Subject: Powered glove for a paralysed left hand

Hello,

We run a home rehabilitation service and build the equipment that our therapists take to clients. We need a powered grasp-assist glove that closes a paralysed left hand round a drink and lets go again. We'd build ten a year, and repair them in the same workshop.

These clients can't use the fingers of either hand, and their forearm muscles give no dependable signal. They have good control of head and face. A carer puts the glove on a limp hand. The hands are about 185 mm long, 200 mm round the knuckles, 61 mm round the fingers' middle joints and 170 mm round the wrist; heads are 530 to 610 mm round. Fingers curl in, and opening them can take 0.2 N m at a joint.

The usual object is a slim can, 53 mm across and 104 mm high. Allow for 300 g. From open hand to fist should take no more than 1.5 s, and a charge should last four hours.

The whole outfit may weigh 1.4 kg, of which 350 g on hand and wrist. Anything carried elsewhere goes on our wheelchair clamps, which take four M4 screws at 75 by 35 mm, about 0.7 m from the wrist and 1 m from the head. There it may take up 250 x 160 x 90 mm, knobs and plugs included, cables not.

Clients must be able to stop it by striking it with a hand that can't grip; count on 150 N. If the power is dead, a pull of 60 N or less must free the hand, again without working fingers. Drinks get spilled on everything.

We stock 12.6 V, 1 A chargers to IEC 60601-1. Please use those, and make sure that no client is electrically connected while it charges.

Regards,
Equipment manager

**Design reasoning**

**What the hand needs**

The can sets the grip. 300 g weigh 2.94 N; between fingers and thumb, with friction of 0.4 on both sides, that takes 2.94 / (2 x 0.4) = 3.7 N of squeeze. The curled fingers set the opening: 0.2 N m at each joint. The 350 g on the hand set the layout.

A rigid frame with pins beside the joints would have to line up with twelve axes. Bars only 3 mm thick on both sides of four fingers would add 24 mm to the hand's width. I use the wearer's own bones as links: a leather glove, with tendons along palm and back. Motors on the hand lose by weight. Two of the size I need are 276 g, and the glove itself is about 165 g by estimate, 441 g together. So the motors go into a box on the clamp, and 0.8 m Bowden sheaths reach the wrist.

**Two motors for four fingers**

One motor a finger would let each finger stop on the object by itself, but two more motors add 276 g and bring the outfit to nearly 1.5 kg. I take two channels, index with middle and ring with little. In each, one line for both flexors is folded round a sliding equaliser, so one finger can stop while the other closes on.

Along the finger, a flexor runs 12.1 mm from the joints' axes. At that distance, bends of 80, 90 and 50 degrees (3.84 rad) take 12.1 x 3.84 = 46 mm. It comes to the knuckle from deeper in the palm, so a full bend there takes more. The spool gives 51 mm in 438 degrees, on a 12.5 mm drum with 0.8 mm line. At 450 degrees a second that is 0.97 s.

The gearmotor is 22 mm across, 100:1, and gives 1.2 N m continuously and 1.5 N m briefly. At 1.5 N m the line pulls 1,500 / 6.65 = 226 N. The return spring takes 6 N of this, and each flexor gets 110 N. I allow 60% through the sheath and 80% through the palm, which leaves 53 N at the finger. A grip is held at 0.7 N m, which leaves about 24 N. With the middle finger straight, its pad 92.5 mm from the knuckle, that is 24 x 12.1 / 92.5 = 3.1 N, the worst posture. Four fingers give about 12 N against the 3.7 N needed.

Springs could open the hand. For 0.2 N m a joint they would have to cancel about 17 N of each flexor's pull all the time. On a limp hand that leaves 7 of the 24 N of a held grip, and no margin on the can. So the same spool pulls extensors from a second drum while it pays out the flexors. Opening is limited to 0.63 N m, or 95 N for two fingers. About half of each 47 N reaches the hand, and 23 N at 11 mm make 0.25 N m a joint.

**Wrist and thumb**

Four flexors pull 264 N across the wrist, some 26 mm off its middle. Left alone, their 7 N m would fold it. The palm anchor is therefore a splint: their sheaths end in it under the cuff, and the tendons run on in liners inside it.

A driven thumb would need a third channel. I hold it opposed, on a 2 x 12 mm stay of 301 spring steel. Four fingertips at an estimated 13 N each put 52 N on it. At the thumb's very tip, 68 mm beyond the splint's arm, the stress is 52 x 68 / 8 = 440 MPa; even half-hard 301 yields only at about 760. At the thumb's pad, stay and arm each still give by an estimated 2 mm.

**Leather that folds, and a way in for a limp hand**

The shell is 0.8 mm leather, shaped over lasts. Three 1 mm leather sleeves on each finger carry the tendons, and are cut back at the palm so that the soft shell folds between them. Extensors run in PTFE liners. Flexors pass through stainless tubular rivets in the first two sleeves, and all end at a cloth thimble in the fingertip. A zip from wrist to thumb tip lets the fingers slide straight in; the thumb is laid in afterwards. A foam pad takes up the shell's slack at the heel of the hand.

**Asking for a grip without hands**

A hand switch and forearm electrodes are ruled out by the clients. A mouth tube is in the way of a drink. The chewing muscle swells above the ear when one bites, so an elastic headband presses 4 mm of foam between two silver-plated cloth electrodes onto it, and a small board beside them measures the capacitance. One long bite asks for closing, a double bite for opening. The controller then beeps, and acts only when a further long bite confirms the command.

**The box**

Each motor with coupling and spool is about 120 mm long, and two in line would take 240 mm. The lines' run with its adjusters needs 170 mm the other way, which is more than the space allows. I lay both across the box, 25 mm apart in length and 18.5 mm in height, so that they pass each other. Two ball bearings, 5 x 11 x 4 mm, carry each spool and keep the line's pull off the gearhead. The inner one takes 163 N. A 4 mm aluminium strut leads this straight to the block where the sheaths end. The longer strut is 144 mm and buckles at 9.87 x 69,000 x 12.6 / 144² = 410 N.

The stop button stands on the lid, with two posts under it that go down to the clamp's inserts. For a dead battery, a red ring outside draws both equalisers forward by a cord and runs the gearheads back.

The battery is 11.1 V, 1.5 Ah, which suits the charger. Charger and headband share one socket, so the headband must be unplugged first.

**Ten a year**

Nothing here repays a mould. Leather and cloth are cut flat and shaped over forms. The anchors are printed in PA12 powder, because their slanting sockets and hand-shaped faces would be slow to mill. The release ring and the sheaths' ferrules are printed in the same powder. Case and lid are printed in ABS. The chassis is 1.5 mm aluminium 5052, cut by laser and bent. Bearing blocks and sliders are milled acetal, and spools are turned 7075. Motors, bearings, sheaths, adjusters, zip, springs and connectors are bought.

The drive is built first, open on the bench. The glove is sewn, the sheaths are seated, and the tendons are threaded from the fingertips and tied off. The case then comes up from below, and board and lid follow. Two covers slide out of the end wall with the sheaths, so the drive lifts out without cutting a tendon. Inside, the motors' flat cables and the lid's looped wires plug into the board.

**Check against the brief**

- Can of 53 mm and 300 g: met by calculation, 12 N against 3.7 N. Sheath friction and the can's fit in the hand are to be tested.
- Fist in 1.5 s: the full 51 mm take 0.97 s at rated speed. How far they close the knuckles is to be tested. If a full fist needs more travel, the sliders' slots must be lengthened, and home switches and return springs changed to suit.
- Opening at 0.2 N m: met on paper with 0.25 N m; to be tested.
- Four hours: not shown. Holding takes 3.6 W, and 90% of 16.7 Wh lasts a little over 4 h, which leaves out closings and the battery's ageing. Both have to be worked out, and may call for a larger battery. Many closings in a row are to be tested. There is no brake, so every held grip costs current.
- 1.4 kg: my budget is 1.05 kg, and adding up the pieces gives nearer 1.2 kg. Met, to be weighed. The 350 g on the hand are to be weighed too.
- Space: met by the box, 219 x 143 x 78 mm over plug, screw ears and stop button. The release ring hangs beyond that on its cord, 295 mm from the box's far end as drawn. If it counts as a knob, which I have to ask you, its successor must stay within the 250 mm.
- Clamp and distances: met, with 0.8 m of sheath and 1.1 m of lead. Each has only 0.1 m to spare, so whether the arm can bring the can to the mouth is to be tested.
- Hand and wrist: met at the wrist, with 172 mm inside for 170, but missed at the fingers. The larger fingers' stalls are 61 mm round inside and the little finger's 58 mm, so a 61 mm joint has no slack in the former and is 3 mm too big for the latter. All four fingers must be cut wider, by an ease to be found on clients' hands; the tendons may then need more travel. The model that follows doesn't have the wider fingers, and can't be released for building without them. Neighbouring sleeves already almost touch, so whether the wider fingers still bend freely side by side is to be tested, as are the fit at 185 mm length and 200 mm round the knuckles, and putting it on a limp hand.
- Heads: to be tested at both ends of the range. At 610 mm the hook and loop tapes share less than 12 mm unless the elastic stretches. That stretch has to be worked out, or band and tapes cut longer.
- 150 N blow: 5 MPa on paper, if one post takes it all squarely, where ABS bears some 30. The button stands 9 mm beside the posts' line, so the bending has yet to be worked out. Lid and printed layers are to be tested.
- Release at 60 N: I expect 50 N; to be tested. Missed without working fingers: the ring's 30 mm eye is 94 mm round, and a hand 200 mm. A loop that takes the whole hand, and stays open for one that can't spread it, must replace the ring. Loose on its cord it would fall out of reach, so it also needs a holder that lets go within the 10 N left between 50 and 60 N. Loop, holder and their place on the wheelchair have to be worked out, and whether clients can hook the loop is to be tested. The model doesn't have them, and can't be released for building without them.
- Spills: the box has a gasket and grommets, but its power switch and the edges of its sliding end covers still need seals; to be tested. The headband's electrodes have waterproof cloth only toward the skin, and need it on the outside too; its board has only a cloth pocket, and must be coated. The glove isn't sealed, and a way to wash and dry it has to be found.
- Charging: the headband has to be unplugged, so its electrodes are safe. The glove may stay on, and in metal ferrules its sheaths' steel coils would reach the chassis. The ferrules are therefore PA12, closed at the end but for the tendon's hole: 0.8 mm of plastic round each sheath and 1 mm at its end keep the coils off the metal adjusters. At the aluminium cap nuts' lips only the sheaths' nylon jackets do. Until their insulation is worked out, or the nuts are plastic, safety isn't shown even while all is dry. At 110 N a flexor's sheath presses on its ferrule's end with 110 / 3.8 = 29 MPa. The ferrules' strength and hold on the sheaths, and the insulation of both when wet, are to be tested.

The worst weak spot is that chewing food may be read as a command, and drop the drink. That is why either command, the long bite or the double one, needs a further long bite after the beep, to be tested with food; each command takes longer for it. Two others stay open. The glove can't be unplugged from the box, so the wearer gets out by the zip; you must say whether that will do. At the middle joints, the flexors' rivets touch the next sleeve's ridge about 2 degrees before full bend, so the first sleeves and their rivets must end at least 0.5 mm sooner.

design.py (build123d, millimetres) builds the pieces and their assembly, and ends with product, the parts list, where each made piece names the folder of its shop programs. Its other words: bodies: what moves as one, the first standing still; joins: how the copies of a body hold; joints: a tree, each at 0 in the pose drawn; stops: copies that meet at the end of a range; couples: gears, screws, belts and cables; springs: their two ends; cables: drawn only; order: each copy with the way it comes from, and how far; show: about six seconds of the product at work; stands: false if it is held, hung or bolted down; yearly: how many are made in a year; spec: the ratings, loads, sizes and flows of such a product; drives: what moves each axis; tools: tool points with their payload. Part 1 of 4:

FILE: design.py
"""Tendon-driven grasp-assist glove for the left hand, with its drive box and sensor headband."""

import math
from collections import namedtuple
from functools import cache

from build123d import *


CAN_D, CAN_H, CAN_Z, CAN_RIM, CAN_RECESS, CAN_LIFT = 53, 104, 200, (1.5, 3), 2.5, 125

# ---- Glove. Hand, fingers and wrist: x to the fingertips, y to the little finger, z out of the back of the hand.
HAND = Pos(61.5, -6.5, 258.5) * Rot(0, 0, 241) * Rot(0, -6, 0) * Rot(-84, 0, 0)
WRIST_ON_HAND = Pos(-69, 13, -4.5) * Rot(0, 0, -15) * Rot(0, 10, 0)
WRIST = HAND * WRIST_ON_HAND
PALE_T, BLACK_T, FABRIC_T = 0.8, 1, 0.5  # shell leather, sleeve leather, thimble and electrode cloth
# The leather lies smooth, without creases; its seams are drawn edge to edge, without allowances or thread
LINER_D, LINER_BORE, TENDON_D, STRAND_D, WHIP_D, THREAD_D = 2.5, 1, 0.6, 0.4, 0.8, 0.5  # a flexor is one line, an extensor two strands
RIVET_D, RIVET_BORE, RIVET_RIM = 2, 1.4, (3.2, 0.6)  # DIN 7340 B 2 x 0.3: the flexors' guides
TAPE_T = 0.8  # hook tape and loop tape, each, when they are pressed together

# r: over the shell; first, tip: phalanx lengths; crotch, hood: how far beyond the knuckle the fingers part, and the first sleeve closes; pip, dip: flexion as drawn
Size = namedtuple("Size", "r first tip crotch hood pip dip")
LARGE = Size(r=10.5, first=47, tip=28.5, crotch=22.5, hood=26, pip=40, dip=16)
SMALL = Size(r=10, first=39, tip=28, crotch=16.5, hood=19.5, pip=26, dip=12)
# second: length of the middle phalanx; knuckle: its place in the hand; mcp: its flexion as drawn
Finger = namedtuple("Finger", "size second knuckle spread roll mcp")
FINGERS = {
    "index": Finger(LARGE, 22, (8, -37, -7), 7, -5.5, 13),
    "middle": Finger(LARGE, 29, (13, -15, -1), 12, -6.5, 27),
    "ring": Finger(LARGE, 26, (10, 7.5, -2), 15, -8.5, 27.5),
    "little": Finger(SMALL, 20, (8, 29, -4.5), 30, -13, 27),
}
# The four roots make one open shell over the knuckles. It is cut in a frame that is turned with the fingers, and lapped under the panels.
KNUCKLES, CLEFTS, ROOT_ENDS, ROOT_LAP = Rot(0, 0, 12), (-29, -6.3, 18), {"index": 26, "middle": 30, "ring": 31, "little": 28.5}, 2
ROOT_SEAM_Z = 0.8  # a root's seam, over the finger's axis
VALLEYS, VALLEY_W, VALLEY_DEPTH, WEB_BLEND = (-27.8, -6.2, 15.6), 1.6, 0.8, 0.5  # between the knuckles, at the panels' edge
# The web between the fingers, from the back round to the palm: share of the crotch's distance, and height in finger radii
WEB_PROFILE = [(0.1, 0.6), (0.45, 0.25), (0.8, -0.05), (0.95, -0.22), (1, -0.45), (0.93, -0.7), (0.75, -0.83), (0.45, -0.88)]
MCP_RANGE, PIP_RANGE, DIP_RANGE = 80, 90, 50
SLEEVE_GAP, TIP_SLEEVE_L, TONGUE_L, SLEEVE_LAP, SEAM_W = 1, 12, 2.5, 32, 0.4
SLEEVE_SHOULDER, SLEEVE_BELLY = 0.6, -0.65  # heights, in finger radii, between which a sleeve's ends slant
HOOD_ANGLES = (31, 102)  # from the back of the finger: the first sleeve's tongue, and where it is widest
PIP_RELIEF, DIP_RELIEF = (3.7, 7), (4.5, 7.5)  # cut-backs at the palm side, before and after the joint
GUSSET_REACH, LACING_ANGLE = (13, 11), 24
DOME_L, THIMBLE_FROM = 12, 6
PAD_DEPTH, PAD_T = 3.5, 4  # grip patches, which stand higher than the flexors' channels
LINER_L = {"short": 15, "long": 32}

# Sections of the hand: x, y0, y1, z0, z1, fullness, and how much deeper the palm is toward its heel
HAND_FRONT = (0, -50, 53, -21, 10, 3, 0.45)
HAND_ROWS = [(9, -50, 51.5, -19, 9.5, 3.1, 0.4), HAND_FRONT, (-13, -47, 53.5, -22, 11, 2.8, 0.45), (-27, -40, 53, -24, 12.5, 2.55, 0.35), (-42, -31, 50, -27, 15, 2.3, 0.15)]
# The shell is baggy at the heel of the hand. A pad fills it there, to fit a hand of 200 round the knuckles, whose middle joints are 61 round
WEARER, HEEL_PAD_X, HEEL_PAD_Y = (-13, -47, 38, -22, 10, 2.6, 0), (-28, -12), 24
WRIST_R, WRIST_CENTRES = 22, (9, 12)  # four-centre oval, 62 x 50
WRIST_ROWS = (0, -11, -23, -36, -49, -62)
PANELS, SHELL_END, SIDE_SEAM, THUMB_SEAM = Rot(-9, 0, 0), -100, -3, -30  # the side seams lie higher at the thumb than at the little finger
ZIP_X, ZIP_R, ZIP_Y, ZIP_GAP = -53, 15, -7, 0.3  # the zip leaves the side seam here, and runs down the side of the thumb over a knife slit
ZIP_TAPE, ZIP_CHAIN, ZIP_SLIDER = (10, 0.5), (4, 1.5), (9, 7, 3.2)  # size 3 coil zip
THUMB_ON_HAND = Pos(-48, -11, -12) * Rot(-12, 0, 0) * Rot(0, 68, 0) * Rot(180, 0, 0)
THUMB_R, THUMB_TIP, THUMB_BONES, THUMB_FLEX, THENAR_TWIST, THUMB_BLEND = 12, 28.5, (44, 30), (12, 17), 52, 3
THENAR_ROWS = [(-5, -6, 6, -10, 5, 2, 0), (2, -12, 12, -21, 12, 2, 0), (11, -15, 15, -29, 15.5, 2, 0), (21, -14.5, 14.5, -28, 15, 2, 0),
               (31, -13.5, 13.5, -19.5, 14, 2, 0), (40, -12.5, 12.5, -13.5, 12.7, 2, 0)]
# Along the thumb's first phalanx, from its joint: the stay lies outside the leather, on the thumb's back
STAY_T, STAY_W, STAY_BEND_R, STAY_X, STAY_TIP = 2, 12, 10, -36, 15
STAY_SCREWS, STAY_INSERT = (-31, -17), (4, 5.7)
STAY_PAD_T, STAY_PAD_X = 2, -4
STAY_UP = THUMB_R + STAY_PAD_T
HORN = [(-55, -8, 22, 12), (-37, -2, 22, 12), (-11, 0, 15, 7)]  # the palm anchor's arm that carries the stay: along, aside, wide, thick
# Its root swells into the splint, and runs out as a keel round the ball of the thumb: z, middle (x, y) and half axes
HORN_ROOT = [(-14, -54, 2, 42, 24), (-29, -54, 2, 41, 23), (-35, -56, -1, 28, 17), (-42, -60, -6, 15, 12), (-48, -62, -14, 4, 4)]
THUMB_BAND_W, THUMB_BAND_X, THUMB_BAND_R, THUMB_BAND_LAP = 10, (15, 7), 1, 10
ROOT_BULGE, ROOT_ROWS = 0.2, range(-12, 43, 3)  # how far a finger's root bellies out beyond a straight taper, and the hand's x of its sections

STRIP_W, STRIP_X, STRIP_FLANK, STRIP_FOOT_R, STRIP_LAST_H, LINER_UP, GROOVE_PLAY = 8, -1, 70, 0.4, 25, 1.5, 0.2
# Tendon ways: places (x, y) on the hand, and angles round the wrist where the tendon meets its anchor and its sheath crosses the band
BACK_WAYS = {"index": ([(-1.5, -35)], -23, 16), "middle": ([(-1.5, -17)], -9, 33), "ring": ([(-1.5, 6.5)], 5.5, 44), "little": ([(-1.5, 21.5)], 18, 66)}
PALM_WAYS = {"index": ([(-3, -27), (-7, -25), (-14, -16), (-25, 1), (-48, 13)], 172, 142), "middle": ([(-3, -7), (-8, -5), (-21, 7), (-46, 20)], 158, 116),
             "ring": ([(-4, 11), (-40, 25)], 144, 106), "little": ([(-8, 29), (-36, 34)], 122, 90)}
ANCHOR_T, ANCHOR_X, ANCHOR_SPANS, SOCKET_UP, SOCKET_SLANT, LINER_X = 5, (-25, -10), {1: (-56, 50), -1: (85, 246)}, 2.6, 0.5, -15
# The palm anchor is a splint: its shoe lies under the cuff, and its plate (x, y) runs round the ball of the thumb to the palm's crease
PLATE_TOP, PLATE_R, CUFF_ROOM = -10, 5, 0.5
PLATE = [(-4, -34), (-4, 10), (-11, 37), (-30, 46), (-46, 46), (-66, 42), (-76, 10), (-84, -28), (-63, -28), (-63, -11), (-58, 0), (-42, 5), (-27, -3), (-17, -17), (-15, -34)]
STITCH_D, SHOE_STITCH_X, SHOE_STITCHES, PALM_LEAD = 1.2, (-21, -14, -7), {1: (-46, -36, 44), -1: (94, 104, 186, 236)}, -2
PLATE_STITCHES = [(-10, -29), (-9, -12), (-8, 4), (-16, 8), (-10, 22), (-20, 24), (-17, 35.5), (-28, 38), (-30, 27), (-31, 17.5), (-44, 15.6), (-54, 18.7), (-63, 20.8)]
CUFF_T, CUFF_W, CUFF_START, CUFF_LAP, LAP_GAP = 2, 45, -50, 180, 0.2
CUFF_EDGE, CUFF_TAPE_W, TAPE_MARGIN = (1, 3.5), 25, 4  # bound edges: thick and wide; the tapes stop so many degrees short of a lap's ends
BAND_T, BAND_W, BAND_X, BAND_OFF, BAND_START, BAND_LAP = 1.5, 5, -60, 1, 190, 50
RING_D, RING_EYE, RING_T, RING_X, RING_ANGLE = 20, 9, 3, 4, 42
RING_TAB_W, RING_TAB_L = 4, 7.5
SHEATH_D, SHEATH_BORE, SOCKET_PLAY, SOCKET_DEPTH, TENDON_WAY = 2.5, 1, 0.1, 6, 1.2
# Where each sheath hangs below the wrist, and the line of the bundle from there to the drive box
SHEATH_DROPS = {(1, "index"): (164, 110, 149), (1, "middle"): (158, 104, 149), (1, "ring"): (150, 102, 150), (1, "little"): (143, 101, 148),
                (-1, "little"): (138, 117, 154), (-1, "ring"): (135, 122, 150), (-1, "middle"): (133, 126, 151), (-1, "index"): (127, 132, 147)}
BUNDLE_LINE = [(140, 125, 78), (165, 112, 30), (230, 80, 12), (305, 68, 10), (356, 120, 10), (335, 175, 13), (275, 190, 22), (215, 190, 29)]
BUNDLE_ACROSS = (-0.3, -1, 0)
BUNDLE_PITCH, FLAG_D, FLAG_L, FLAGS = 3.4, 4.2, 20, {"middle": 86, "ring": 67}
BUNDLE_TIE, BUNDLE_TIES = (2.5, 1), (1, 6, 11)  # wide and thick; at which twelfths of the bundle

# ---- Headband: x to the crown, y to the forehead, z to the wearer's left. Angles run from the forehead to the left.
HEAD = Pos(63, 252, 612) * Rot(0, 0, -22) * Rot(-21, 0, 0) * Rot(0, -3, 0) * Plane((0, 0, 0), x_dir=(0, 0, 1), z_dir=(1, 0, 0)).location
HEAD_R, HEAD_CENTRES = 72, (27, 36)
HEADBAND_T, HEADBAND_X, HEADBAND_START, HEADBAND_LAP, HEADBAND_TAPE_W = 2, (-8, 16), 205, 43, 20
SHIELD_X, SHIELD_SPAN, BINDING_T, BINDING_X, PIPING_D, PIPING_X = (0, 15), (-110, 104), 2, (-8, -1), 1.5, -3
BROW_T, BROW_SPAN, SHIELD_SEAM = 3, (-70, 70), 0
SENSOR_T, SENSOR_X, SENSOR_SPAN = 4, (-6, 14), (74, 106)
POCKET_ANGLE, POCKET_X, POCKET_W, POCKET_H = 113, (-8, 16), 18, 3.8
SENSOR_BOARD, SENSOR_BOARD_X = (20, 14, 0.8), 3
SENSOR_PADS = {"lead": (-8, 0), "electrodes": (8, 0)}
SIGNAL_WIRE, WIRE_HOLE = 0.8, 3
COVER_SPANS, COVER_GAP = ((73.5, 116), (71, 119)), 0.2  # the sensor's cover, and its hem
# 1.1 m of lead; what the wearer doesn't need lies in a loop beside the box
LEAD_D, LEAD_LINE = 2.5, [(166, 262, 480), (178, 262, 380), (186, 262, 220), (190, 285, 70), (215, 340, 9), (290, 375, 2.5), (350, 320, 2), (305, 250, 2), (225, 215, 3), (170, 193, 12)]

# ---- Drive box: x toward the sheaths, z up. Side 1 pulls index and middle finger, side -1 ring and little finger
BOX = Pos(-5, 190, 0)
CASE_L, CASE_W, CASE_H, CASE_R, WALL = 190, 128, 55, 4, 2
GASKET_T, LID_Z, LIP_W, LIP_H, LIP_PLAY = 2, 56.4, 1.2, 2.2, 0.3
END_SCREWS, EAR_SCREWS, BOSS_D = [(-89.5, -44), (-89.5, 44), (89.5, -18), (89.5, 18)], [(0, -67.5), (0, 67.5)], 8
LID_SCREWS = END_SCREWS + EAR_SCREWS
CLAMP_X, CLAMP_HOLES, CLAMP_PAD_D, FLOOR_RIB = -30, (75, 35), 12, (2, 3.5)  # VESA MIS-C, 75 x 35 with M4, for a stock wheelchair clamp or belt plate
CLAMP_INSERTS = [(x, side * CLAMP_HOLES[1] / 2) for x in (CLAMP_X, CLAMP_X + CLAMP_HOLES[0]) for side in (-1, 1)]
POSTS, POST_D = CLAMP_INSERTS[:2], 8
M3_CLEAR, M3_INSERT, M4_INSERT, HEAD_H, LEAD_IN = 3.4, (4, 4), (5, 5), 1.65, 0.4
# Two covers slide in the end wall, so that the drive lifts out with its sheaths, and is rigged on the bench
END_SLOT_W, END_SLOT_Z, SLOT_PLAY, END_COVER_HOLE = 29, 9, 0.3, 9.6
GROMMET, GROMMET_HOLE, SOCKET_Z, PANEL_HOLE = (28, 26, 1), 8.8, 34, 8.3
BUZZER_AT, SOUND_HOLE, SOUND_RING, CLOTH_D = (0, -15), 2, 4, 16  # on the board; the lid's holes lie over it
STOP_AT, STOP_HOLE, STOP_PAD, ROCKER_AT, ROCKER_HOLE = (-39, 0), 16.3, (36, 44, 3), (-46, -33), (19.2, 12.9)
RELEASE_AT, RELEASE_RING, RELEASE_PITCH, RELEASE_CORD, RELEASE_HOLE = (180, -40), (40, 30, 5), 8, 1.5, 2  # ring: across, eye, thick
RELEASE_WAYS = {1: [((135, 20, 22), (0.2, -1, -1)), ((141, -15, 5), (0.3, -1, -0.2))], -1: [((130, -56, 17), (1, -0.5, -0.8))]}  # where its cords hang, and which way

CHASSIS_Z, CHASSIS_T, CHASSIS_BEND_R = 6, 1.5, 2
DECK = CHASSIS_Z + CHASSIS_T
CHASSIS_X, FLANGE_Y, FLANGE_X, FLANGE_TOP, POST_ROOM = (-23.5, 72), 57, (-32, 92), 15.5, 1.5
Channel = namedtuple("Channel", "x z fingers")
CHANNELS = {1: Channel(-72, 39, ("index", "middle")), -1: Channel(-47, 20.5, ("little", "ring"))}  # the outer finger first
# Along a spool's axis, from the middle of the box outward
MOTOR_Y, MOTOR_D, MOTOR_BOSS, MOTOR_SHAFT, MOTOR_PCD = 14, 22, (10, 1.5), (4, 12), 17
MOTOR_SCREWS = [(way * MOTOR_PCD / 2 * math.sqrt(0.5),) * 2 for way in (-1, 1)]  # on a diagonal
GEARHEAD_L, MOTOR_L, ENCODER_L = 32, 34.5, 8.5
MOTOR_FLOAT = 0.6  # in the flange's holes: the motor is lined up on the spool before its screws are tightened
COUPLING_Y, COUPLING_D, COUPLING_L, FLAT = 19, 18, 14, 0.5
COUPLING_SCREWS, SLIT_W, PINCH_X, PINCH_SEAT, CAP_BORE = (COUPLING_L / 4, COUPLING_L * 3 / 4), 1, 5.5, 4, 6
BLOCK_Y, BLOCK_T, BLOCK_W, BLOCK_TOP, BLOCK_R, BLOCK_SCREWS, BLOCK_BORE = (33.5, 53.5), 6, 22, 14.5, 4, 15, 8.5
BLOCK_WINDOW, BLOCK_WINDOW_Z = 12, -15  # in the tall blocks, under the spool's axis
BEARING = (5, 11, 4)  # MR115ZZ
SEAT_D, JOURNAL_D, SPOOL_END_D, MAGNET_HOLE, MAGNET_DEPTH = 10.94, 5.005, 4.97, 2.9, 1.5
DRIVE_LINE_D, LINE_HOLE, KNOT_D, KNOT_DEPTH = 0.8, 1.7, 2.5, 3.5  # a drive line carries two tendons' pull
LINE_TURNS = {"flexor": 1.5, "extensor": 2}  # on the drums, as drawn
M3_DEPTH = 9
JOURNAL_Y, COLLAR_D, COLLAR_L, SPOOL_FLANGE_D, SPOOL_FLANGE_T, DRUM_D, DRUM_W = (26.5, 58.5), 6.4, 0.5, 19, 1, 12.5, 3
ROLLER_D, ROLLER_W, ROLLER_BORE, ROLLER_SQUEEZE, PIN_D, PIN_CREST = 9, 2, 3.1, 0.25, 3, 3.08
ROLLER_UP = DRUM_D / 2 + DRIVE_LINE_D - ROLLER_SQUEEZE + ROLLER_D / 2
SPOOL_RANGE = (-195, 243)  # straight fingers to a fist: 51 mm of flexor; of the extensor's 51 the fingers take 44, and its spring the rest
SPOOL_TORQUE = (0.7, 1.5)  # N m, held and brief

# Each slider runs in the plane of its own drum
LANE_Y = {lane: BLOCK_Y[0] + BLOCK_T + COLLAR_L + k * (SPOOL_FLANGE_T + DRUM_W) - DRUM_W / 2 for k, lane in enumerate(("flexor", "extensor"), 1)}
LANE_Z, STRAND_PITCH = {"flexor": 8.5, "extensor": -4}, 12  # heights over the spool's axis
MIDDLE_Y, MIDDLE_Z = sum(LANE_Y.values()) / 2, sum(LANE_Z.values()) / 2
ADJUSTER_SPOTS = [(LANE_Y[lane] - MIDDLE_Y + way * STRAND_PITCH / 2, LANE_Z[lane] - MIDDLE_Z) for lane in LANE_Y for way in (-1, 1)]
SLIDER_L, SLIDER_STOP_X = {"flexor": 20, "extensor": 16}, -30.2  # the rear faces of both sliders stop here
LANE_RATIO = {lane: way * math.radians(DRUM_D + DRIVE_LINE_D) / 2 for lane, way in zip(LANE_Y, (-1, 1))}  # mm a degree
LANE_X = {lane: SLIDER_STOP_X + length / 2 - min(turn * LANE_RATIO[lane] for turn in SPOOL_RANGE) for lane, length in SLIDER_L.items()}
SLIDER_T, SLIDER_IN, TONGUE_T, SLIDER_PLAY = 8, 11, 6, 0.4
NOSE_X, GROOVE_W, GROOVE_LEG, KEEPER, KEEPER_DEPTH = 4, 1.5, 1, (9, 0.8), 9
LINE_PIN_X, FORK_X, KEEPER_X = [{lane: x - length / 2 for lane, length in SLIDER_L.items()} for x in (3, 4.75, 7.5)]  # from a slider's rear face
LINE_PIN_L, FORK_W, MAGNET_Y, MAGNET = 18, 3, 11, (3, 1)  # the line pin bears in both cheeks of the fork, and its grooves end short of the line
RELEASE_SPOT, HOOK_X, HOOK_HOLE, HOOK_WEB = (2, MIDDLE_Y - LANE_Y["flexor"]), 7, 2, 2  # in the equaliser: for the release cord, and for the return spring
Spring = namedtuple("Spring", "d wire")
EXTENSOR_SPRING, SPRING_L, SPRING_PIN_X, SPRING_PIN_L, SPRING_SLOT_W, SPRING_SLOT_X = Spring(6, 0.45), 35, 5.25, 20, 2, 3.5
RETURN_SPRING, SPRING_POST, SPRING_POST_EYE = Spring(7.5, 0.6), (6, 5.5), (1.6, 3.5)  # post: thread and head; eye: size and height
SPRING_POST_SPOT = (LANE_Y["flexor"] - MIDDLE_Y, LANE_Z["flexor"] - MIDDLE_Z)
STOP_BLOCK, STOP_BLOCK_SCREWS = (12, 2 * (FLANGE_Y - MIDDLE_Y), 21), 6
STRUT_D, STRUT_Y, STRUT_SEAT, STRUT_DEPTH = 4, BLOCK_Y[0] + BLOCK_T / 2, 4.1, 1.5
STOP_BUSH_D, STOP_BUSH_L = 10, {side: SLIDER_STOP_X - channel.x - BLOCK_W / 2 for side, channel in CHANNELS.items()}
ADJUSTER_THREAD, ADJUSTER_HEAD, ADJUSTER_IN, LOCK_RING = 25, (7, 8), 14, (9, 9)
ADJUSTER_OUT = ADJUSTER_THREAD - ADJUSTER_IN + ADJUSTER_HEAD[1]
FERRULE, CAP_NUT = (4.2, 5.8, 1), (9, 5, 1)  # a sheath's plastic ferrule (across, long, end wall) turns in its socket, under the nut's lip: across, thread, lip
HALL, HALL_AT, HALL_SCREWS = (20, 12, 5), (51.5, LANE_Z["flexor"]), 10  # it faces the equaliser's magnet, and trips 2 before the end of the opening stroke

BATTERY, BATTERY_X, BATTERY_R, BATTERY_PAD, BATTERY_PAD_T, STRAP_W, STRAP_T = (72, 35, 24), 24, 3, (74, 35), 1, 20, 1
DECK_WINDOW, DECK_WINDOW_PITCH, SIDE_WINDOW, SIDE_WINDOW_PITCH, SIDE_WINDOW_Y = (24, 24, 4), 48, (39, 26, 4), 45, 36
FLANGE_WINDOW, FLANGE_WINDOW_PITCH, FLANGE_WINDOW_Z = (34, 13, 3), 39, 20.5  # three in the tall side
STANDOFFS, STANDOFF_H, STANDOFF_AF = [(x, y) for x in (-19.5, 67.5) for y in (-16.5, 16.5)], 30, 5.5
BOARD, BOARD_R, BOARD_HOLE = (95, 41, 1.6), 2, 3.2
BOARD_AT = Pos(BATTERY_X, 0, DECK + STANDOFF_H)
# Keyed headers with their plugs, on the board: middle (x, y), turn, and size (along the pins, across, high)
PLUGS = {"battery": ((40, 0), 90, (7.9, 15, 8.5)), "lid": ((-39, 0), -90, (15.8, 15, 8.5)),
         "motor 1": ((-25, -16.5), 0, (17.4, 5.8, 9.8)), "motor -1": ((-25, 16.5), 0, (17.4, 5.8, 9.8)),
         "home 1": ((34, 17), 0, (7.9, 4.5, 8)), "home -1": ((34, -17), 0, (7.9, 4.5, 8)), "sensor": ((22, -17), 0, (13.9, 4.5, 8))}
POWER_PINS, POWER_PIN_X, POWER_PITCH, POWER_HOLE = {"battery": 2, "lid": 4}, {"battery": 33.2, "lid": -32.2}, 3.96, 1.7  # JST VH
POWER_WIRE, FLAT_CABLE, LID_LOOP_X, LID_LOOP_Y, LID_LOOP_Z = 1.5, 1, 36, (1.5, 11), 51.3


# ---------------------------------------------------------------- rolled strips

# run: straights (a length) and bends (angle, inside radius), left turns positive; start (y, z) and heading: of the strip's middle
Strip = namedtuple("Strip", "run thick start heading")


def advance(pose, step, thick, share=1.0):
    """The pose (y, z, heading) after that share of one straight or bend."""
    y, z, heading = pose
    if not isinstance(step, tuple):
        return y + step * share * math.cos(math.radians(heading)), z + step * share * math.sin(math.radians(heading)), heading
    turn = step[0] * share
    chord = 2 * (step[1] + thick / 2) * math.sin(math.radians(abs(turn)) / 2)
    return y + chord * math.cos(math.radians(heading + turn / 2)), z + chord * math.sin(math.radians(heading + turn / 2)), heading + turn


def beside(pose, left):
    y, z, heading = pose
    return y - left * math.sin(math.radians(heading)), z + left * math.cos(math.radians(heading))


def strip_section(strip, x=0):
    """The section of a rolled strip, across x."""
    with BuildSketch(Plane.YZ.offset(x)) as section:
        with BuildLine():
            pose, faces = (*strip.start, strip.heading), (-strip.thick / 2, strip.thick / 2)
            Line(*[beside(pose, face) for face in faces])
            for step in strip.run:
                middle, end = advance(pose, step, strip.thick, 0.5), advance(pose, step, strip.thick)
                for face in faces:
                    if isinstance(step, tuple):
                        ThreePointArc(beside(pose, face), beside(middle, face), beside(end, face))
                    else:
                        Line(beside(pose, face), beside(end, face))
                pose = end
            Line(*[beside(pose, face) for face in faces])
        make_face()
    return section.sketch


def rolled(strip, x0, x1):
    with BuildPart() as band:
        extrude(strip_section(strip, x0), amount=x1 - x0, dir=(1, 0, 0))
    return band.part


def oval_arcs(r, centres, first, last):
    """Bends of a four-centre oval that is longest along y, between two directions of its outward normal (0 is +y, 90 is +z)."""
    half = math.degrees(math.atan2(centres[1], centres[0]))
    joints = sorted(k * 180 + side * half for k in range(-3, 6) for side in (-1, 1))
    marks = [first, *[a for a in joints if first + 0.01 < a < last - 0.01], last]
    return [(b - a, r + math.hypot(*centres) * (abs(((a + b) / 2 + 90) % 180 - 90) > half)) for a, b in zip(marks, marks[1:])]


def oval_point(r, centres, normal):
    cos, sin = math.cos(math.radians(normal)), math.sin(math.radians(normal))
    if abs(sin) * centres[0] <= abs(cos) * centres[1]:
        return math.copysign(centres[0], cos) + r * cos, r * sin
    big = r + math.hypot(*centres)
    return big * cos, big * sin - math.copysign(centres[1], sin)


def oval_strip(r, centres, thick, first, last):
    return Strip(oval_arcs(r, centres, first, last), thick, oval_point(r + thick / 2, centres, first), first + 90)


def wrap_strip(r, centres, thick, first, lap, rise=None, skip=0):
    """One turn round an oval, rising in its last quarter to lie over its own beginning for lap degrees, with hook and loop tape between; skip: degrees left off its beginning."""
    rise = rise or thick + 2 * TAPE_T
    run = [*oval_arcs(r, centres, first + skip, first + 270), rise, *oval_arcs(r, centres, first + 270, first + 360), *oval_arcs(r + rise, centres, first, first + lap)]
    return Strip(run, thick, oval_point(r + thick / 2, centres, first + skip), first + skip + 90)


def lap_tape(r, centres, first, lap, middle, width, outer):
    """The loop tape on a wrap's beginning, whose outer face is at r, or the hook tape under its end."""
    return rolled(oval_strip(r + outer * TAPE_T, centres, TAPE_T, first + TAPE_MARGIN, first + lap - TAPE_MARGIN), middle - width / 2, middle + width / 2)


def slab(x0, x1, z0=-300, z1=300, y0=-300, y1=300):
    """What is kept when a blocked piece is trimmed."""
    return Solid.make_box(x1 - x0, y1 - y0, z1 - z0, Plane((x0, y0, z0)))


def closed_curve(points):
    """A section in two halves that meet in a faint seam."""
    half = len(points) // 2
    ways = [(points[k + 1] - points[k - 1]) / 2 for k in (0, half)]
    lean = (points[half] - points[0]).normalized() * ways[0].length * 0.02
    steps = list(range(half + 1))
    return Wire([Edge.make_spline(points[:half + 1], [ways[0] + lean, ways[1] + lean], parameters=steps, scale=False),
                 Edge.make_spline([*points[half:], points[0]], [ways[1] - lean, ways[0] - lean], parameters=steps, scale=False)])


def at(place, *point):
    return (place * Pos(*point)).position


def along(place, *direction):
    return (at(place, *direction) - place.position).normalized()


# ---------------------------------------------------------------- fingers

def knuckle_place(finger):
    """In the hand: the knuckle, with x along the straight finger."""
    return Pos(*finger.knuckle) * Rot(0, 0, finger.spread) * Rot(finger.roll, 0, 0)


def phalanges(finger):
    """In the hand: the three phalanges as drawn, each from its own joint."""
    first = knuckle_place(finger) * Rot(0, finger.mcp, 0)
    second = first * Pos(finger.size.first, 0, 0) * Rot(0, finger.size.pip, 0)
    return first, second, second * Pos(finger.second, 0, 0) * Rot(0, finger.size.dip, 0)


def channel_angles(r, lift=0, d=LINER_D, up=LINER_D / 2):
    """A channel over a tube whose axis is so far up: half its turn, and half its width seen from the finger's axis. lift: its foot lies so far off the finger."""
    liner, foot, apart = r + up, r + lift + 2 * BLACK_T, d / 2 + 2 * BLACK_T
    width = math.degrees(math.acos((liner**2 + foot**2 - apart**2) / (2 * liner * foot)))
    return 180 - math.degrees(math.acos((liner**2 + apart**2 - foot**2) / (2 * liner * apart))), width


def channels(r):
    """(y, z) of the two extensor channels and the flexor channel."""
    width, liner = math.radians(channel_angles(r)[1]), r + LINER_D / 2
    return (-liner * math.sin(width), liner * math.cos(width)), (liner * math.sin(width), liner * math.cos(width)), (0, -r - RIVET_RIM[0] / 2)


def sleeve_strip(r):
    """Once round the finger, unbroken under the flexor and over two channels on its back; it laps on itself at the thumb's side, where it is longest."""
    lift = BLACK_T + LAP_GAP / 2
    (turn, width), (last_turn, last_width), (palm_turn, palm_width) = channel_angles(r), channel_angles(r, lift), channel_angles(r, 0, RIVET_D, RIVET_RIM[0] / 2)
    foot, palm_foot, first = (width - turn, BLACK_T), (palm_width - palm_turn, BLACK_T), 2 * width + 2
    run = [(180 - palm_width - first, r), palm_foot, (2 * palm_turn, RIVET_D / 2), palm_foot, (180 - palm_width - 2 * width, r), foot, (2 * turn, LINER_D / 2),
           (2 * (width - turn), BLACK_T), (turn + last_turn, LINER_D / 2), (last_width - last_turn, BLACK_T), (first + SLEEVE_LAP - width - last_width, r + lift)]
    return Strip(run, BLACK_T, oval_point(r + BLACK_T / 2, (0, 0), 90 + first), 180 + first)


def hood_edge(size, angle):
    """Where the first sleeve begins, at an angle from the back of the finger: a tongue that widens until it closes round."""
    share = (abs((angle + 180) % 360 - 180) - HOOD_ANGLES[0]) / (HOOD_ANGLES[1] - HOOD_ANGLES[0])
    return (size.hood + TONGUE_L) * min(max(share, 0), 1) - TONGUE_L


def hood_cutter(size):
    half = [HOOD_ANGLES[0] + (HOOD_ANGLES[1] - HOOD_ANGLES[0]) * k / 4 for k in range(5)] + [130, 163]
    frames = [(Rot(-angle, 0, 0), hood_edge(size, angle)) for angle in [*half, *[360 - a for a in half[::-1]]]]
    return Solid.make_loft([Wire.make_polygon([at(turn, x, 0, z) for x, z in ((-size.r, size.r / 2), (edge, size.r / 2), (edge, 2 * size.r), (-size.r, 2 * size.r))])
                            for turn, edge in frames], ruled=True)


def sleeve(strip, r, back, palm, cutter=None):
    """back, palm: where it begins and ends on those sides; it is shorter at the palm, so that the joints can fold."""
    begin = back[0] if cutter else palm[0]
    with BuildPart() as part:
        add(rolled(strip, back[0] - 1, back[1] + 1))
        with BuildSketch(Plane.XZ):
            Polygon((back[0], 2 * r), (back[0], SLEEVE_SHOULDER * r), (begin, SLEEVE_BELLY * r), (begin, -2 * r),
                    (palm[1], -2 * r), (palm[1], SLEEVE_BELLY * r), (back[1], SLEEVE_SHOULDER * r), (back[1], 2 * r), align=None)
        extrude(amount=2 * r, both=True, mode=Mode.INTERSECT)
        if cutter:
            add(cutter, mode=Mode.SUBTRACT)
    return part.part


def sleeve_spans(finger):
    """For the three sleeves: (begin, end) on the back, and (begin, end) at the palm."""
    size, tip_end = finger.size, SLEEVE_GAP + TIP_SLEEVE_L
    return (((-TONGUE_L, size.first - SLEEVE_GAP), (size.hood, size.first - size.r - PIP_RELIEF[0])),
            ((SLEEVE_GAP, finger.second - SLEEVE_GAP), (PIP_RELIEF[1], finger.second - DIP_RELIEF[0])),
            ((SLEEVE_GAP, tip_end), (DIP_RELIEF[1], tip_end)))


def finger_sleeve(name, k):
    size = FINGERS[name].size
    return sleeve(sleeve_strip(size.r), size.r, *sleeve_spans(FINGERS[name])[k], None if k else hood_cutter(size))


def bent_rod(r, bend_r, legs, tip=False):
    """A finger last in the xz plane. legs: (length, flexion from +x); the first ends at the origin. With tip, the last ends in a dome."""
    ways = [along(Rot(0, angle, 0), 1, 0, 0) for _, angle in legs]
    corners = [ways[0] * -legs[0][0], Vector()]
    for way, (length, _) in zip(ways[1:], legs[1:]):
        corners.append(corners[-1] + way * length)
    corners[-1] -= ways[-1] * (DOME_L if tip else 0)
    with BuildPart() as last:
        with BuildLine() as centre:
            FilletPolyline(*corners, radius=bend_r)
        with BuildSketch(Plane(corners[0], x_dir=(0, 1, 0), z_dir=ways[0])):
            Circle(r)
        sweep(path=centre.line)
        if tip:
            add(Pos(corners[-1]) * Rot(0, legs[-1][1], 0) * dome(r, DOME_L - (bend_r - 1 - r)))
    return last.part


def dome(r, length, shank=0):
    """A fingertip along +x, on a round shank."""
    with BuildPart() as tip:
        with BuildSketch(Plane.XY):
            Ellipse(length, r)
            Rectangle(length + 1, r + 1, align=Align.MIN, mode=Mode.INTERSECT)
            if shank:
                Rectangle(shank, r, align=(Align.MAX, Align.MIN))
        revolve(axis=Axis.X)
    return tip.part


def blocked(last, keep, cut=None, thick=PALE_T):
    """Damp leather laid on a last and trimmed. last(wall) gives the form that lies so far inside the leather's face; cut: a seam or vent."""
    with BuildPart() as part:
        add(last(0))
        add(keep, mode=Mode.INTERSECT)
        add(last(thick), mode=Mode.SUBTRACT)
        if cut:
            add(cut, mode=Mode.SUBTRACT)
    return part.part


def seam(bones, side):
    """Where a piece that is wrapped round a finger meets itself, along the back (side 1) or the palm. bones: (length, flexion), as for a finger last."""
    ends = [along(Rot(0, angle, 0), way, 0, 0) * (length + DOME_L) for way, (length, angle) in zip((-1, 1), bones)]
    line = [(ends[0].X, ends[0].Z), (0, 0), (ends[1].X, ends[1].Z)]
    with BuildPart() as slit:
        with BuildSketch(Plane.XZ):
            Polygon(*[*line, (line[2][0], side * 80), (line[0][0], side * 80)][::side], align=None)
        extrude(amount=SEAM_W / 2, both=True)
    return slit.part


def gusset_bones(size):
    return [(2 * reach, side * size.pip / 2) for reach, side in zip(GUSSET_REACH, (-1, 1))]


def tip_bones(name):
    finger, size = FINGERS[name], FINGERS[name].size
    return [(finger.second, size.pip / 2), (size.tip, size.pip / 2 + size.dip)]


def gusset_last(size, wall):
    return bent_rod(size.r - wall, size.r + 1, gusset_bones(size))


def gusset(size):
    lean = math.cos(math.radians(size.pip / 2))
    return blocked(lambda wall: gusset_last(size, wall), slab(-GUSSET_REACH[0] * lean, GUSSET_REACH[1] * lean), seam(gusset_bones(size), -1))


def tip_last(name, wall):
    r = FINGERS[name].size.r
    return bent_rod(r - wall, r + 1, tip_bones(name), tip=True)


def tip_stall(name):
    """Folded up round the finger from the palm; its seam runs along the back and over the tip."""
    finger = FINGERS[name]
    begin = (GUSSET_REACH[1] - finger.second) * math.cos(math.radians(finger.size.pip / 2))
    return blocked(lambda wall: tip_last(name, wall), slab(begin, 2 * finger.size.tip), seam(tip_bones(name), 1))


def root_end(name):
    """In the first phalanx: the plane on which a finger's root ends, inside the closed part of the first sleeve."""
    place = phalanges(FINGERS[name])[0].inverse() * KNUCKLES
    return Plane(at(place, ROOT_ENDS[name], 0, 0), z_dir=along(place, 1, 0, 0))


def root_point(finger, x, angle, radius):
    """On a round finger that bends smoothly over its knuckle: the point at the hand's x."""
    knuckle, bend = knuckle_place(finger), finger.size.r * math.tan(math.radians(finger.mcp / 2)) + 2
    share = min(max((x - finger.knuckle[0] + bend) / (2 * bend), 0), 1)
    bone = knuckle * Rot(0, finger.mcp * share, 0)
    way, sink = along(bone, 1, 0, 0), along(knuckle, 0, 0, -1) * bend * math.sin(math.radians(finger.mcp)) * share * (1 - share)
    point = at(bone, 0, radius * math.sin(math.radians(angle)), radius * math.cos(math.radians(angle))) + sink
    return point + way * ((x - point.X) / way.X)


@cache
def root_swell(name, angle, x):
    """How much a root must swell to fill its share of the panels' inside, at the hand's x."""
    finger, k = FINGERS[name], list(FINGERS).index(name)
    _, y0, y1, z0, z1, *form = [a + (b - a) * x / HAND_ROWS[2][0] for a, b in zip(*HAND_ROWS[1:3])]
    lining = (x, y0 + PALE_T, y1 - PALE_T, z0 + PALE_T, z1 - PALE_T, *form)
    centre, low, high = root_point(finger, x, 0, 0), 0, 4 * finger.size.r
    for _ in range(16):
        radius = (low + high) / 2
        point = root_point(finger, x, angle, radius)
        side = k + (point.Y > centre.Y)
        lane = (point.Y - centre.Y) / (abs(VALLEYS[side - 1] + x * along(KNUCKLES, 1, 0, 0).Y - centre.Y) - VALLEY_W / 2) if 0 < side < 4 else 0
        low, high = (radius, high) if fill(lining, point.Y, point.Z) ** 8 + lane**8 < 1 else (low, radius)
    return radius - finger.size.r


def root_outline(name, x, wall):
    """A finger's root across the hand's x: drawn taut from the shell to the edge of the first sleeve, and round under it."""
    finger, size = FINGERS[name], FINGERS[name].size
    points = []
    for angle in range(90, -270, -15):
        free = at(phalanges(finger)[0] * Rot(-angle, 0, 0), hood_edge(size, angle), 0, size.r).X
        share = min(max(1 - x / free, 0), 1)
        points.append(root_point(finger, x, angle, size.r - wall + root_swell(name, angle, min(x, 0)) * share * (1 + ROOT_BULGE * (1 - share))))
    return closed_curve(points)


def web_outline(name, wall):
    """In a finger's middle plane: from the back of the hand round the crotch to the palm."""
    finger, size = FINGERS[name], FINGERS[name].size
    back, palm = [[root_point(finger, x, angle, size.r + root_swell(name, angle, x) - VALLEY_DEPTH) for x in ROOT_ROWS[:5:2]] for angle in (0, -180)]
    points = [*back, *[at(phalanges(finger)[0], share * size.crotch, 0, high * size.r) for share, high in WEB_PROFILE], *palm[::-1]]
    across = along(knuckle_place(finger), 0, 1, 0)
    points = [p + across.cross(points[min(k + 1, len(points) - 1)] - points[max(k - 1, 0)]).normalized() * wall for k, p in enumerate(points)]
    return Wire([Edge.make_spline(points, parameters=[0, 2, 4, 7, 10, 12.5, 13.7, 14.6, 15.5, 16.8, 19, 24, 26, 28]), Edge.make_line(points[-1], points[0])])


@cache
def knuckle_last(wall):
    """Four knuckles, joined by the web up to the crotches, so that the hand goes in until the fingertips are home."""
    web = Solid.make_loft([web_outline(name, wall) for name in FINGERS], ruled=True)
    with BuildPart() as last:
        add(web)
        for name in FINGERS:
            add(Solid.make_loft([root_outline(name, x, wall) for x in ROOT_ROWS]))
        split(bisect_by=Plane.YZ.offset(ROOT_ROWS[0] + 1))
        fillet([edge for edge in last.edges() if (edge @ 0.5).X > ROOT_ROWS[1] and web.shell().distance_to(edge @ 0.5) < 0.01], WEB_BLEND + wall)
    return KNUCKLES.inverse() * last.part


def root_share(name, spare=0):
    """What is kept of the shell over the knuckles for one finger."""
    k = list(FINGERS).index(name)
    left, right = (HAND_FRONT[1], *CLEFTS, 2 * HAND_FRONT[2])[k:k + 2]
    forward = along(KNUCKLES, 1, 0, 0)
    return slab((left * forward.Y - ROOT_LAP) / forward.X - spare, ROOT_ENDS[name] + spare, y0=(left if k else 2 * left) - spare, y1=right + spare)


def root_side(name):
    """The side of a finger on which its root's seam lies: between the fingers."""
    return -1 if name == "little" else 1


def root(name):
    """Folded round the finger from one side and seamed on the other, from the crotch on; open to its neighbours, and sewn to them along back, crotch and palm."""
    size = FINGERS[name].size
    slit = slab(0, size.first, ROOT_SEAM_Z, ROOT_SEAM_Z + SEAM_W, *sorted((0, root_side(name) * 3 * size.r)))
    return blocked(knuckle_last, root_share(name), KNUCKLES.inverse() * phalanges(FINGERS[name])[0] * slit)


def stall_strip(r):
    inside = r - PALE_T
    start = advance((0, -r + PALE_T / 2, 0), (1, inside), PALE_T)
    return Strip([(358, inside)], PALE_T, start[:2], start[2])


def stall(name):
    """The shell under the first sleeve, between root and gusset."""
    size = FINGERS[name].size
    with BuildPart() as part:
        add(rolled(stall_strip(size.r), 0, size.first))
        split(bisect_by=root_end(name))
        split(bisect_by=Plane((size.first - GUSSET_REACH[0], 0, 0), z_dir=along(Rot(0, size.pip / 2, 0), -1, 0, 0)))
    return part.part


def thimble_last(size, wall):
    return dome(size.r - PALE_T - wall, DOME_L - PALE_T - wall, size.tip)


def thimble(size):
    """Cap inside the fingertip, which takes the tendons' pull: folded round from one side, and seamed on the other"""
    cut = Rot(90, 0, 0) * seam([(size.tip, 0)] * 2, 1)
    return blocked(lambda wall: thimble_last(size, wall), slab(THIMBLE_FROM + DOME_L - size.tip, 2 * DOME_L), cut, FABRIC_T)


def grip_last(r, wall):
    return dome(r + PAD_T - wall, DOME_L + PAD_T - wall, DOME_L)


def grip_patch(r):
    return blocked(lambda wall: grip_last(r, wall), slab(-2, 2 * DOME_L, -2 * r, PAD_DEPTH - r, -r, r), thick=PAD_T)


def liner(length):
    with BuildPart() as tube:
        with BuildSketch(Plane.YZ):
            Circle(LINER_D / 2)
            Circle(LINER_BORE / 2, mode=Mode.SUBTRACT)
        extrude(amount=length / 2, both=True)
    return tube.part


def liner_places(k):
    """The extensors' liners in the k-th sleeve of every finger."""
    return [HAND * phalanges(f)[k] * Pos(sum(sleeve_spans(f)[k][0]) / 2, y, z) for f in FINGERS.values() for y, z in channels(f.size.r)[:2]]


def rivet_grip(name, k):
    begin, end = sleeve_spans(FINGERS[name])[k][1]
    return end - begin


def make_guide(name, k):
    """A steel tubular rivet through a sleeve's flexor channel. Its rolled rims grip the leather at both mouths, and the tendon bends over them"""
    grip, (across, thick) = rivet_grip(name, k), RIVET_RIM
    with BuildPart() as rivet:
        with BuildSketch(Plane.XY):
            with Locations((0, RIVET_BORE / 2)):
                Rectangle(grip, (RIVET_D - RIVET_BORE) / 2, align=(Align.CENTER, Align.MIN))
                with GridLocations(grip + thick, 0, 2, 1):
                    Rectangle(thick, (across - RIVET_BORE) / 2, align=(Align.CENTER, Align.MIN))
            ends = vertices().group_by(Axis.X)
            fillet(ends[0] + ends[-1], (across - RIVET_BORE) / 4 - 0.05)
        revolve(axis=Axis.X)
    return rivet.part


def guide_place(name, k):
    finger = FINGERS[name]
    return HAND * phalanges(finger)[k] * Pos(sum(sleeve_spans(finger)[k][1]) / 2, *channels(finger.size.r)[2])


# ---------------------------------------------------------------- hand

def fill(row, y, z):
    """1 on a section's outline, less inside it."""
    _, y0, y1, z0, z1, full, heel = row
    across, up = (2 * y - y0 - y1) / (y1 - y0), (2 * z - z0 - z1) / (z1 - z0)
    return (abs(across) ** full + abs(up / (1 + heel * max(across, 0) * (up < 0))) ** full) ** (1 / full)


def outline(row, wall, place=Location(), step=10):
    x, y0, y1, z0, z1, full, heel = row
    points = []
    for angle in range(0, 360, step):
        cos, sin = math.cos(math.radians(angle)), math.sin(math.radians(angle))
        reach = (abs(cos) ** full + abs(sin) ** full) ** (-1 / full)
        high = (z1 - z0) / 2 * (1 + heel * max(reach * cos, 0) * (sin < 0))
        points.append(at(place, x, (y0 + y1) / 2 + ((y1 - y0) / 2 - wall) * reach * cos, (z0 + z1) / 2 + (high - wall) * reach * sin))
    return closed_curve(points)


@cache
def hand_loft(wall):
    wide, high = oval_point(WRIST_R, WRIST_CENTRES, 0)[0], oval_point(WRIST_R, WRIST_CENTRES, 90)[1]
    wrist = [outline((x, -wide, wide, -high, high, 2.05, 0), wall, WRIST_ON_HAND) for x in WRIST_ROWS]
    return Solid.make_loft([outline(row, wall) for row in HAND_ROWS] + wrist)


def thumb_bones():
    """In the hand: the thumb's two phalanges, each from its own joint."""
    first = THUMB_ON_HAND * Pos(THUMB_BONES[0], 0, 0) * Rot(0, THUMB_FLEX[0], 0)
    return first, first * Pos(THUMB_BONES[1], 0, 0) * Rot(0, THUMB_FLEX[1], 0)


@cache
def thumb_last(wall):
    """The ball and web of the thumb, tapering to its round end"""
    r, (first, second) = THUMB_R, thumb_bones()
    twist, crown = Rot(THENAR_TWIST, 0, 0), THUMB_TIP - DOME_L
    rounds = [(first, x, r - wall) for x in (5, 12, 19, 26)] + [(second, x, r - wall) for x in (3, 9)]
    rounds += [(second, crown + (DOME_L - wall) * math.sin(math.radians(a)), (r - wall) * math.cos(math.radians(a))) for a in (0, 17, 34, 50, 63, 75, 85)]
    return Solid.make_loft([outline(row, wall, THUMB_ON_HAND * twist, 20) for row in THENAR_ROWS] +
                           [outline((x, -size, size, -size, size, 2, 0), 0, bone * twist, 20) for bone, x, size in rounds])


@cache
def hand_last(wall):
    """Turned so that the side seams lie level."""
    last = hand_loft(wall).fuse(thumb_last(wall)).solid()
    hand, thumb = hand_loft(wall).shell(), thumb_last(wall).shell()
    return PANELS.inverse() * last.fillet(THUMB_BLEND + wall, [edge for edge in last.edges() if max(hand.distance_to(edge @ 0.5), thumb.distance_to(edge @ 0.5)) < 0.01])


def thumb_stall_last(wall):
    return PANELS.inverse() * thumb_last(wall)


def along_zip(width, end, reach=ZIP_Y):
    """A ribbon through the thumb's side of the shell: along the side seam, then down the thumb, to so far beyond its end joint."""
    first, second = [PANELS.inverse() * bone for bone in thumb_bones()]
    with BuildPart() as ribbon:
        with BuildSketch(Plane.XZ.offset(-reach)):
            with BuildLine():
                FilletPolyline((SHELL_END, SIDE_SEAM), (ZIP_X, SIDE_SEAM), *[(spot.X, spot.Z) for spot in (first.position, second.position, at(second, end, 0, 0))], radius=ZIP_R)
            trace(line_width=width)
        extrude(amount=-HAND_FRONT[1])
    return ribbon.part


def on_hand(start, way):
    """Where a line from inside the hand leaves its shell, and the normal there."""
    hits = hand_loft(0).find_intersection_points(Axis(start, way))
    return max(hits, key=lambda hit: (hit[0] - Vector(start)).dot(Vector(way)))


def round_wrist(x, angle, off):
    """In the wrist: a point so far off the shell, at an angle from the back of the wrist toward the little finger."""
    return Vector(x, *oval_point(WRIST_R + off, WRIST_CENTRES, 90 - angle))


def sheath_line(name, side, x):
    """In the wrist: a tendon's way under the cuff, slanting toward the little finger's side."""
    _, first, last = (BACK_WAYS if side > 0 else PALM_WAYS)[name]
    angle = lambda x, share: first + (last - first) * (x - ANCHOR_X[1]) / (BAND_X - ANCHOR_X[1]) * share
    if x <= BAND_X:
        return round_wrist(BAND_X, last, BAND_OFF + BAND_T + SHEATH_D / 2)
    if x < ANCHOR_X[0]:
        return round_wrist(x, angle(x, 1), ANCHOR_T / 2 + 0.5)
    front, rear = round_wrist(LINER_X, angle(LINER_X, SOCKET_SLANT), LINER_UP + GROOVE_PLAY), round_wrist(ANCHOR_X[0], angle(ANCHOR_X[0], SOCKET_SLANT), SOCKET_UP)
    return front + (rear - front) * ((x - front.X) / (rear.X - front.X))


@cache
def strip_span(name):
    """In the hand: the frame of a back strip, which runs straight from under the cuff to the knuckle, and its length."""
    [(x, y)], angle, _ = BACK_WAYS[name]
    rear, front = at(WRIST_ON_HAND, *round_wrist(STRIP_X, angle, 0)), on_hand((x, y, -5), (0, 0, 1))[0]
    chord, normal = (front - rear).normalized(), on_hand((rear + front) / 2 - Vector(0, 0, 10), (0, 0, 1))[1]
    return Plane(rear, x_dir=chord, z_dir=normal - chord * normal.dot(chord)).location, (front - rear).length

@cache
def strip_frames(name):
    """In a back strip: frames on the shell from end to end and one beyond each, rolled to lie flat on it."""
    place, length = strip_span(name)
    hits = [on_hand(at(place, length * k / 10, 0, -10), along(place, 0, 0, 1)) for k in range(-1, 12)]
    return [Pos(at(place.inverse(), *foot)) * Rot(-math.degrees(math.atan2(normal.dot(along(place, 0, 1, 0)), normal.dot(along(place, 0, 0, 1)))), 0, 0) for foot, normal in hits]


def strip_last(name, wall):
    """The back of the hand, with a ridge of the liner's size."""
    crown, top, half = LINER_D / 2 + PALE_T - wall, PALE_T - wall, STRIP_W * 0.75 + wall
    apex = LINER_UP + crown / math.cos(math.radians(STRIP_FLANK))
    foot, sections = (apex - top) / math.tan(math.radians(STRIP_FLANK)), []
    for frame in strip_frames(name):
        corners = [at(frame, 0, y, z) for y, z in ((half, top), (foot, top), (0, apex), (-foot, top), (-half, top))]
        section = Face(Wire.make_polygon([*corners, *[(corner.X, corner.Y, -STRIP_LAST_H - wall) for corner in corners[::-4]]]))
        for corner, radius in zip(corners[1:4], (STRIP_FOOT_R + wall, crown, STRIP_FOOT_R + wall)):
            section = section.fillet_2d(radius, section.vertices().sort_by_distance(corner)[:1])
        sections.append(section.outer_wire())
    return Solid.make_loft(sections)


def back_strip(name):
    """Laid over its liner, and stitched down along both edges."""
    return blocked(lambda wall: strip_last(name, wall), slab(0, strip_span(name)[1], y0=-STRIP_W / 2, y1=STRIP_W / 2))


@cache
def hand_liner_path(name, side):
    """In the hand: a tendon's liner on the back (side 1) or the palm (-1), from its anchor to the knuckle."""
    floor, start = [at(WRIST_ON_HAND, *sheath_line(name, side, x)) for x in (ANCHOR_X[0], LINER_X)]
    if side > 0:
        points = [at(strip_span(name)[0] * frame, 0, 0, LINER_UP) for frame in strip_frames(name)[1::2]]
    else:
        places, angle, _ = PALM_WAYS[name]
        rough = Edge.make_spline([at(WRIST_ON_HAND, *round_wrist(STRIP_X, angle - PALM_LEAD, 0)), *[on_hand((x, y, -5), (0, 0, -1))[0] for x, y in places[::-1]]])
        skin = hand_loft(0).faces().sort_by(SortBy.AREA)[-2:].sort_by(Axis.Z)[0]
        points = [foot + skin.normal_at(foot) * LINER_UP for k in range(11) for foot in skin.closest_points(rough @ (k / 10))[:1]]
    return slack_curve([start, *points], [start - floor, points[-1] - points[-2]])


def groove(name, side):
    """In an anchor's inner face: the liner is laid in, and the shell closes it."""
    path, shell, sections = hand_liner_path(name, side), hand_loft(0).shell(), []
    for share in [k / 16 for k in range(17 if side < 0 else 3)]:
        point, way = path @ share, path % share
        out = point - shell.closest_points(point)[0]
        sections.append(Plane(point, x_dir=out - way * out.dot(way), z_dir=way))
    sections.append(sections[-1].offset(path.length / 16))
    with BuildSketch() as slot:
        with Locations((-LINER_D / 2, 0)):
            SlotCenterToCenter(LINER_D, LINER_D + GROOVE_PLAY)
    return Solid.make_loft([plane.location * slot.wire() for plane in sections])


def anchor_holes(side):
    """In the hand: each tendon's groove, its way through the wall behind this and its sheath's socket; and the stitch holes at the shoe's ends."""
    cutters = []
    for name in FINGERS:
        front, floor = [at(WRIST_ON_HAND, *sheath_line(name, side, x)) for x in (LINER_X, ANCHOR_X[0] + SOCKET_DEPTH)]
        socket = Plane(floor, z_dir=floor - front)
        cutters += [groove(name, side), Solid.make_cylinder(TENDON_WAY / 2, SOCKET_DEPTH + 2, socket.offset(-SOCKET_DEPTH - 1.5)),
                    Solid.make_cylinder((SHEATH_D + SOCKET_PLAY) / 2, 2 * SOCKET_DEPTH, socket)]
    for angle in SHOE_STITCHES[side]:
        for x in SHOE_STITCH_X[:2 if side > 0 else None]:
            inside, outside = [at(WRIST_ON_HAND, *round_wrist(x, angle, off)) for off in (-1, 0)]
            cutters.append(Solid.make_cylinder(STITCH_D / 2, ANCHOR_T + 2, Plane(inside, z_dir=outside - inside)))
    return cutters


def horn():
    """In the hand: the arm that leaves the palm anchor behind the ball of the thumb; the stay is screwed to its inner face"""
    with BuildPart() as arm:
        for x, y, wide, thick in HORN:
            with BuildSketch(Plane(thumb_bones()[0] * Pos(x, y, STAY_UP + STAY_T + thick / 2) * Plane.YZ.location)):
                RectangleRounded(wide, thick, 1.5)
        loft(ruled=True)
        split(bisect_by=Plane(WRIST_ON_HAND * Plane.YZ.offset(CUFF_ROOM).location))
    return arm.part


def horn_root():
    """In the hand. 52 N at the thumb's patch put 4.5 N m into it, which gives 15 MPa and lets the patch back off by 2; the 24 N that are held give 7 MPa"""
    with BuildPart() as swell:
        for z, x, y, *half_axes in HORN_ROOT:
            with BuildSketch(Plane.XY.offset(z)):
                with Locations((x, y)):
                    Ellipse(*half_axes)
        loft()
        split(bisect_by=Plane(WRIST_ON_HAND * Plane.YZ.offset(CUFF_ROOM).location))
        with Locations(thumb_bones()[0] * Pos(STAY_X - 1, 0, STAY_UP + STAY_T)):
            Box(-STAY_X, STAY_W + 2, STAY_UP, align=(Align.MIN, Align.CENTER, Align.MAX), mode=Mode.SUBTRACT)  # the stay's seat
    return swell.part


def thumb_band_strip():
    """Round the thumb with its zip, and over the stay, where it closes on itself."""
    corner, chain, rise = Vector(STAY_W / 2 - THUMB_BAND_R / 2, STAY_UP + STAY_T - THUMB_BAND_R), ZIP_CHAIN[1], BLACK_T + LAP_GAP
    flanks = [math.sqrt(spot.length**2 - (THUMB_R - THUMB_BAND_R) ** 2) for spot in (corner, corner + Vector(0, rise))]
    turns = [math.degrees(math.atan2(corner.X, corner.Y + up) + math.atan2(flank, THUMB_R - THUMB_BAND_R)) for up, flank in zip((0, rise), flanks)]
    run = [corner.X + THUMB_BAND_LAP / 2, (turns[0], THUMB_BAND_R), flanks[0], (180 - turns[0], THUMB_R), chain,
           (180 - turns[1], THUMB_R), flanks[1], (turns[1], THUMB_BAND_R), corner.X + chain + THUMB_BAND_LAP / 2]
    return Strip(run, BLACK_T, (THUMB_BAND_LAP / 2, STAY_UP + STAY_T + BLACK_T / 2), 180)


def stay_strip(thick, up, begin, tip):
    """Along the thumb's back, bent with its end joint; up: the height of its underside."""
    radius = STAY_BEND_R + up - STAY_UP
    setback = (up - radius) * math.tan(math.radians(THUMB_FLEX[1] / 2))
    return Strip([THUMB_BONES[1] + setback - begin, (-THUMB_FLEX[1], radius), tip + setback], thick, (begin, up + thick / 2), 0)


def ring_place():
    """The donning ring lies on the shell, half under the cuff."""
    out = along(WRIST_ON_HAND, *(round_wrist(0, RING_ANGLE, 1) - round_wrist(0, RING_ANGLE, 0)))
    (rear, _), (front, _) = [on_hand(at(WRIST_ON_HAND, *round_wrist(RING_X + way * RING_D / 2, RING_ANGLE, -5)), out) for way in (-1, 1)]
    forward, normal = (front - rear).normalized(), on_hand(at(WRIST_ON_HAND, *round_wrist(RING_X, RING_ANGLE, -5)), out)[1]
    normal = (normal - forward * normal.dot(forward)).normalized()
    return HAND * Plane((rear + front) / 2 + normal * PALE_T / 2, x_dir=forward, z_dir=normal).location


UP, DOWN = (Align.CENTER, Align.CENTER, Align.MIN), (Align.CENTER, Align.CENTER, Align.MAX)
CUFF_STRIP = wrap_strip(WRIST_R + ANCHOR_T, WRIST_CENTRES, CUFF_T, CUFF_START, CUFF_LAP)
CUFF_EDGE_STRIP = wrap_strip(WRIST_R + ANCHOR_T + CUFF_T, WRIST_CENTRES, CUFF_EDGE[0], CUFF_START, CUFF_LAP, CUFF_T + 2 * TAPE_T, CUFF_LAP)
BAND_STRIP = wrap_strip(WRIST_R + BAND_OFF, WRIST_CENTRES, BAND_T, BAND_START, BAND_LAP)
STAY_STRIP, STAY_PAD_STRIP = stay_strip(STAY_T, STAY_UP, STAY_X, STAY_TIP), stay_strip(STAY_PAD_T, THUMB_R, STAY_PAD_X, STAY_TIP - STAY_PAD_T)
TAB_STRIP = Strip([RING_TAB_L, (180, RING_T / 2), RING_TAB_L / 2], PALE_T, (-RING_EYE / 2 - RING_T / 2 - RING_TAB_L, -PALE_T / 2), 0)


# ---------------------------------------------------------------- pieces of the glove

def make_back_panel():
    return blocked(hand_last, slab(SHELL_END, 0, z0=SIDE_SEAM), along_zip(ZIP_GAP, THUMB_TIP))


def make_palm_panel():
    return blocked(hand_last, slab(SHELL_END, 0, THUMB_SEAM, SIDE_SEAM), along_zip(ZIP_GAP, THUMB_TIP))


def make_thumb_stall():
    """Folded round the thumb; the zip closes it, and a short seam its tip"""
    tip = at(PANELS.inverse() * thumb_bones()[1], THUMB_TIP, 0, 0)
    return blocked(thumb_stall_last, slab(SHELL_END, -SHELL_END, z1=THUMB_SEAM), along_zip(ZIP_GAP, THUMB_TIP + 1, tip.Y + 1))
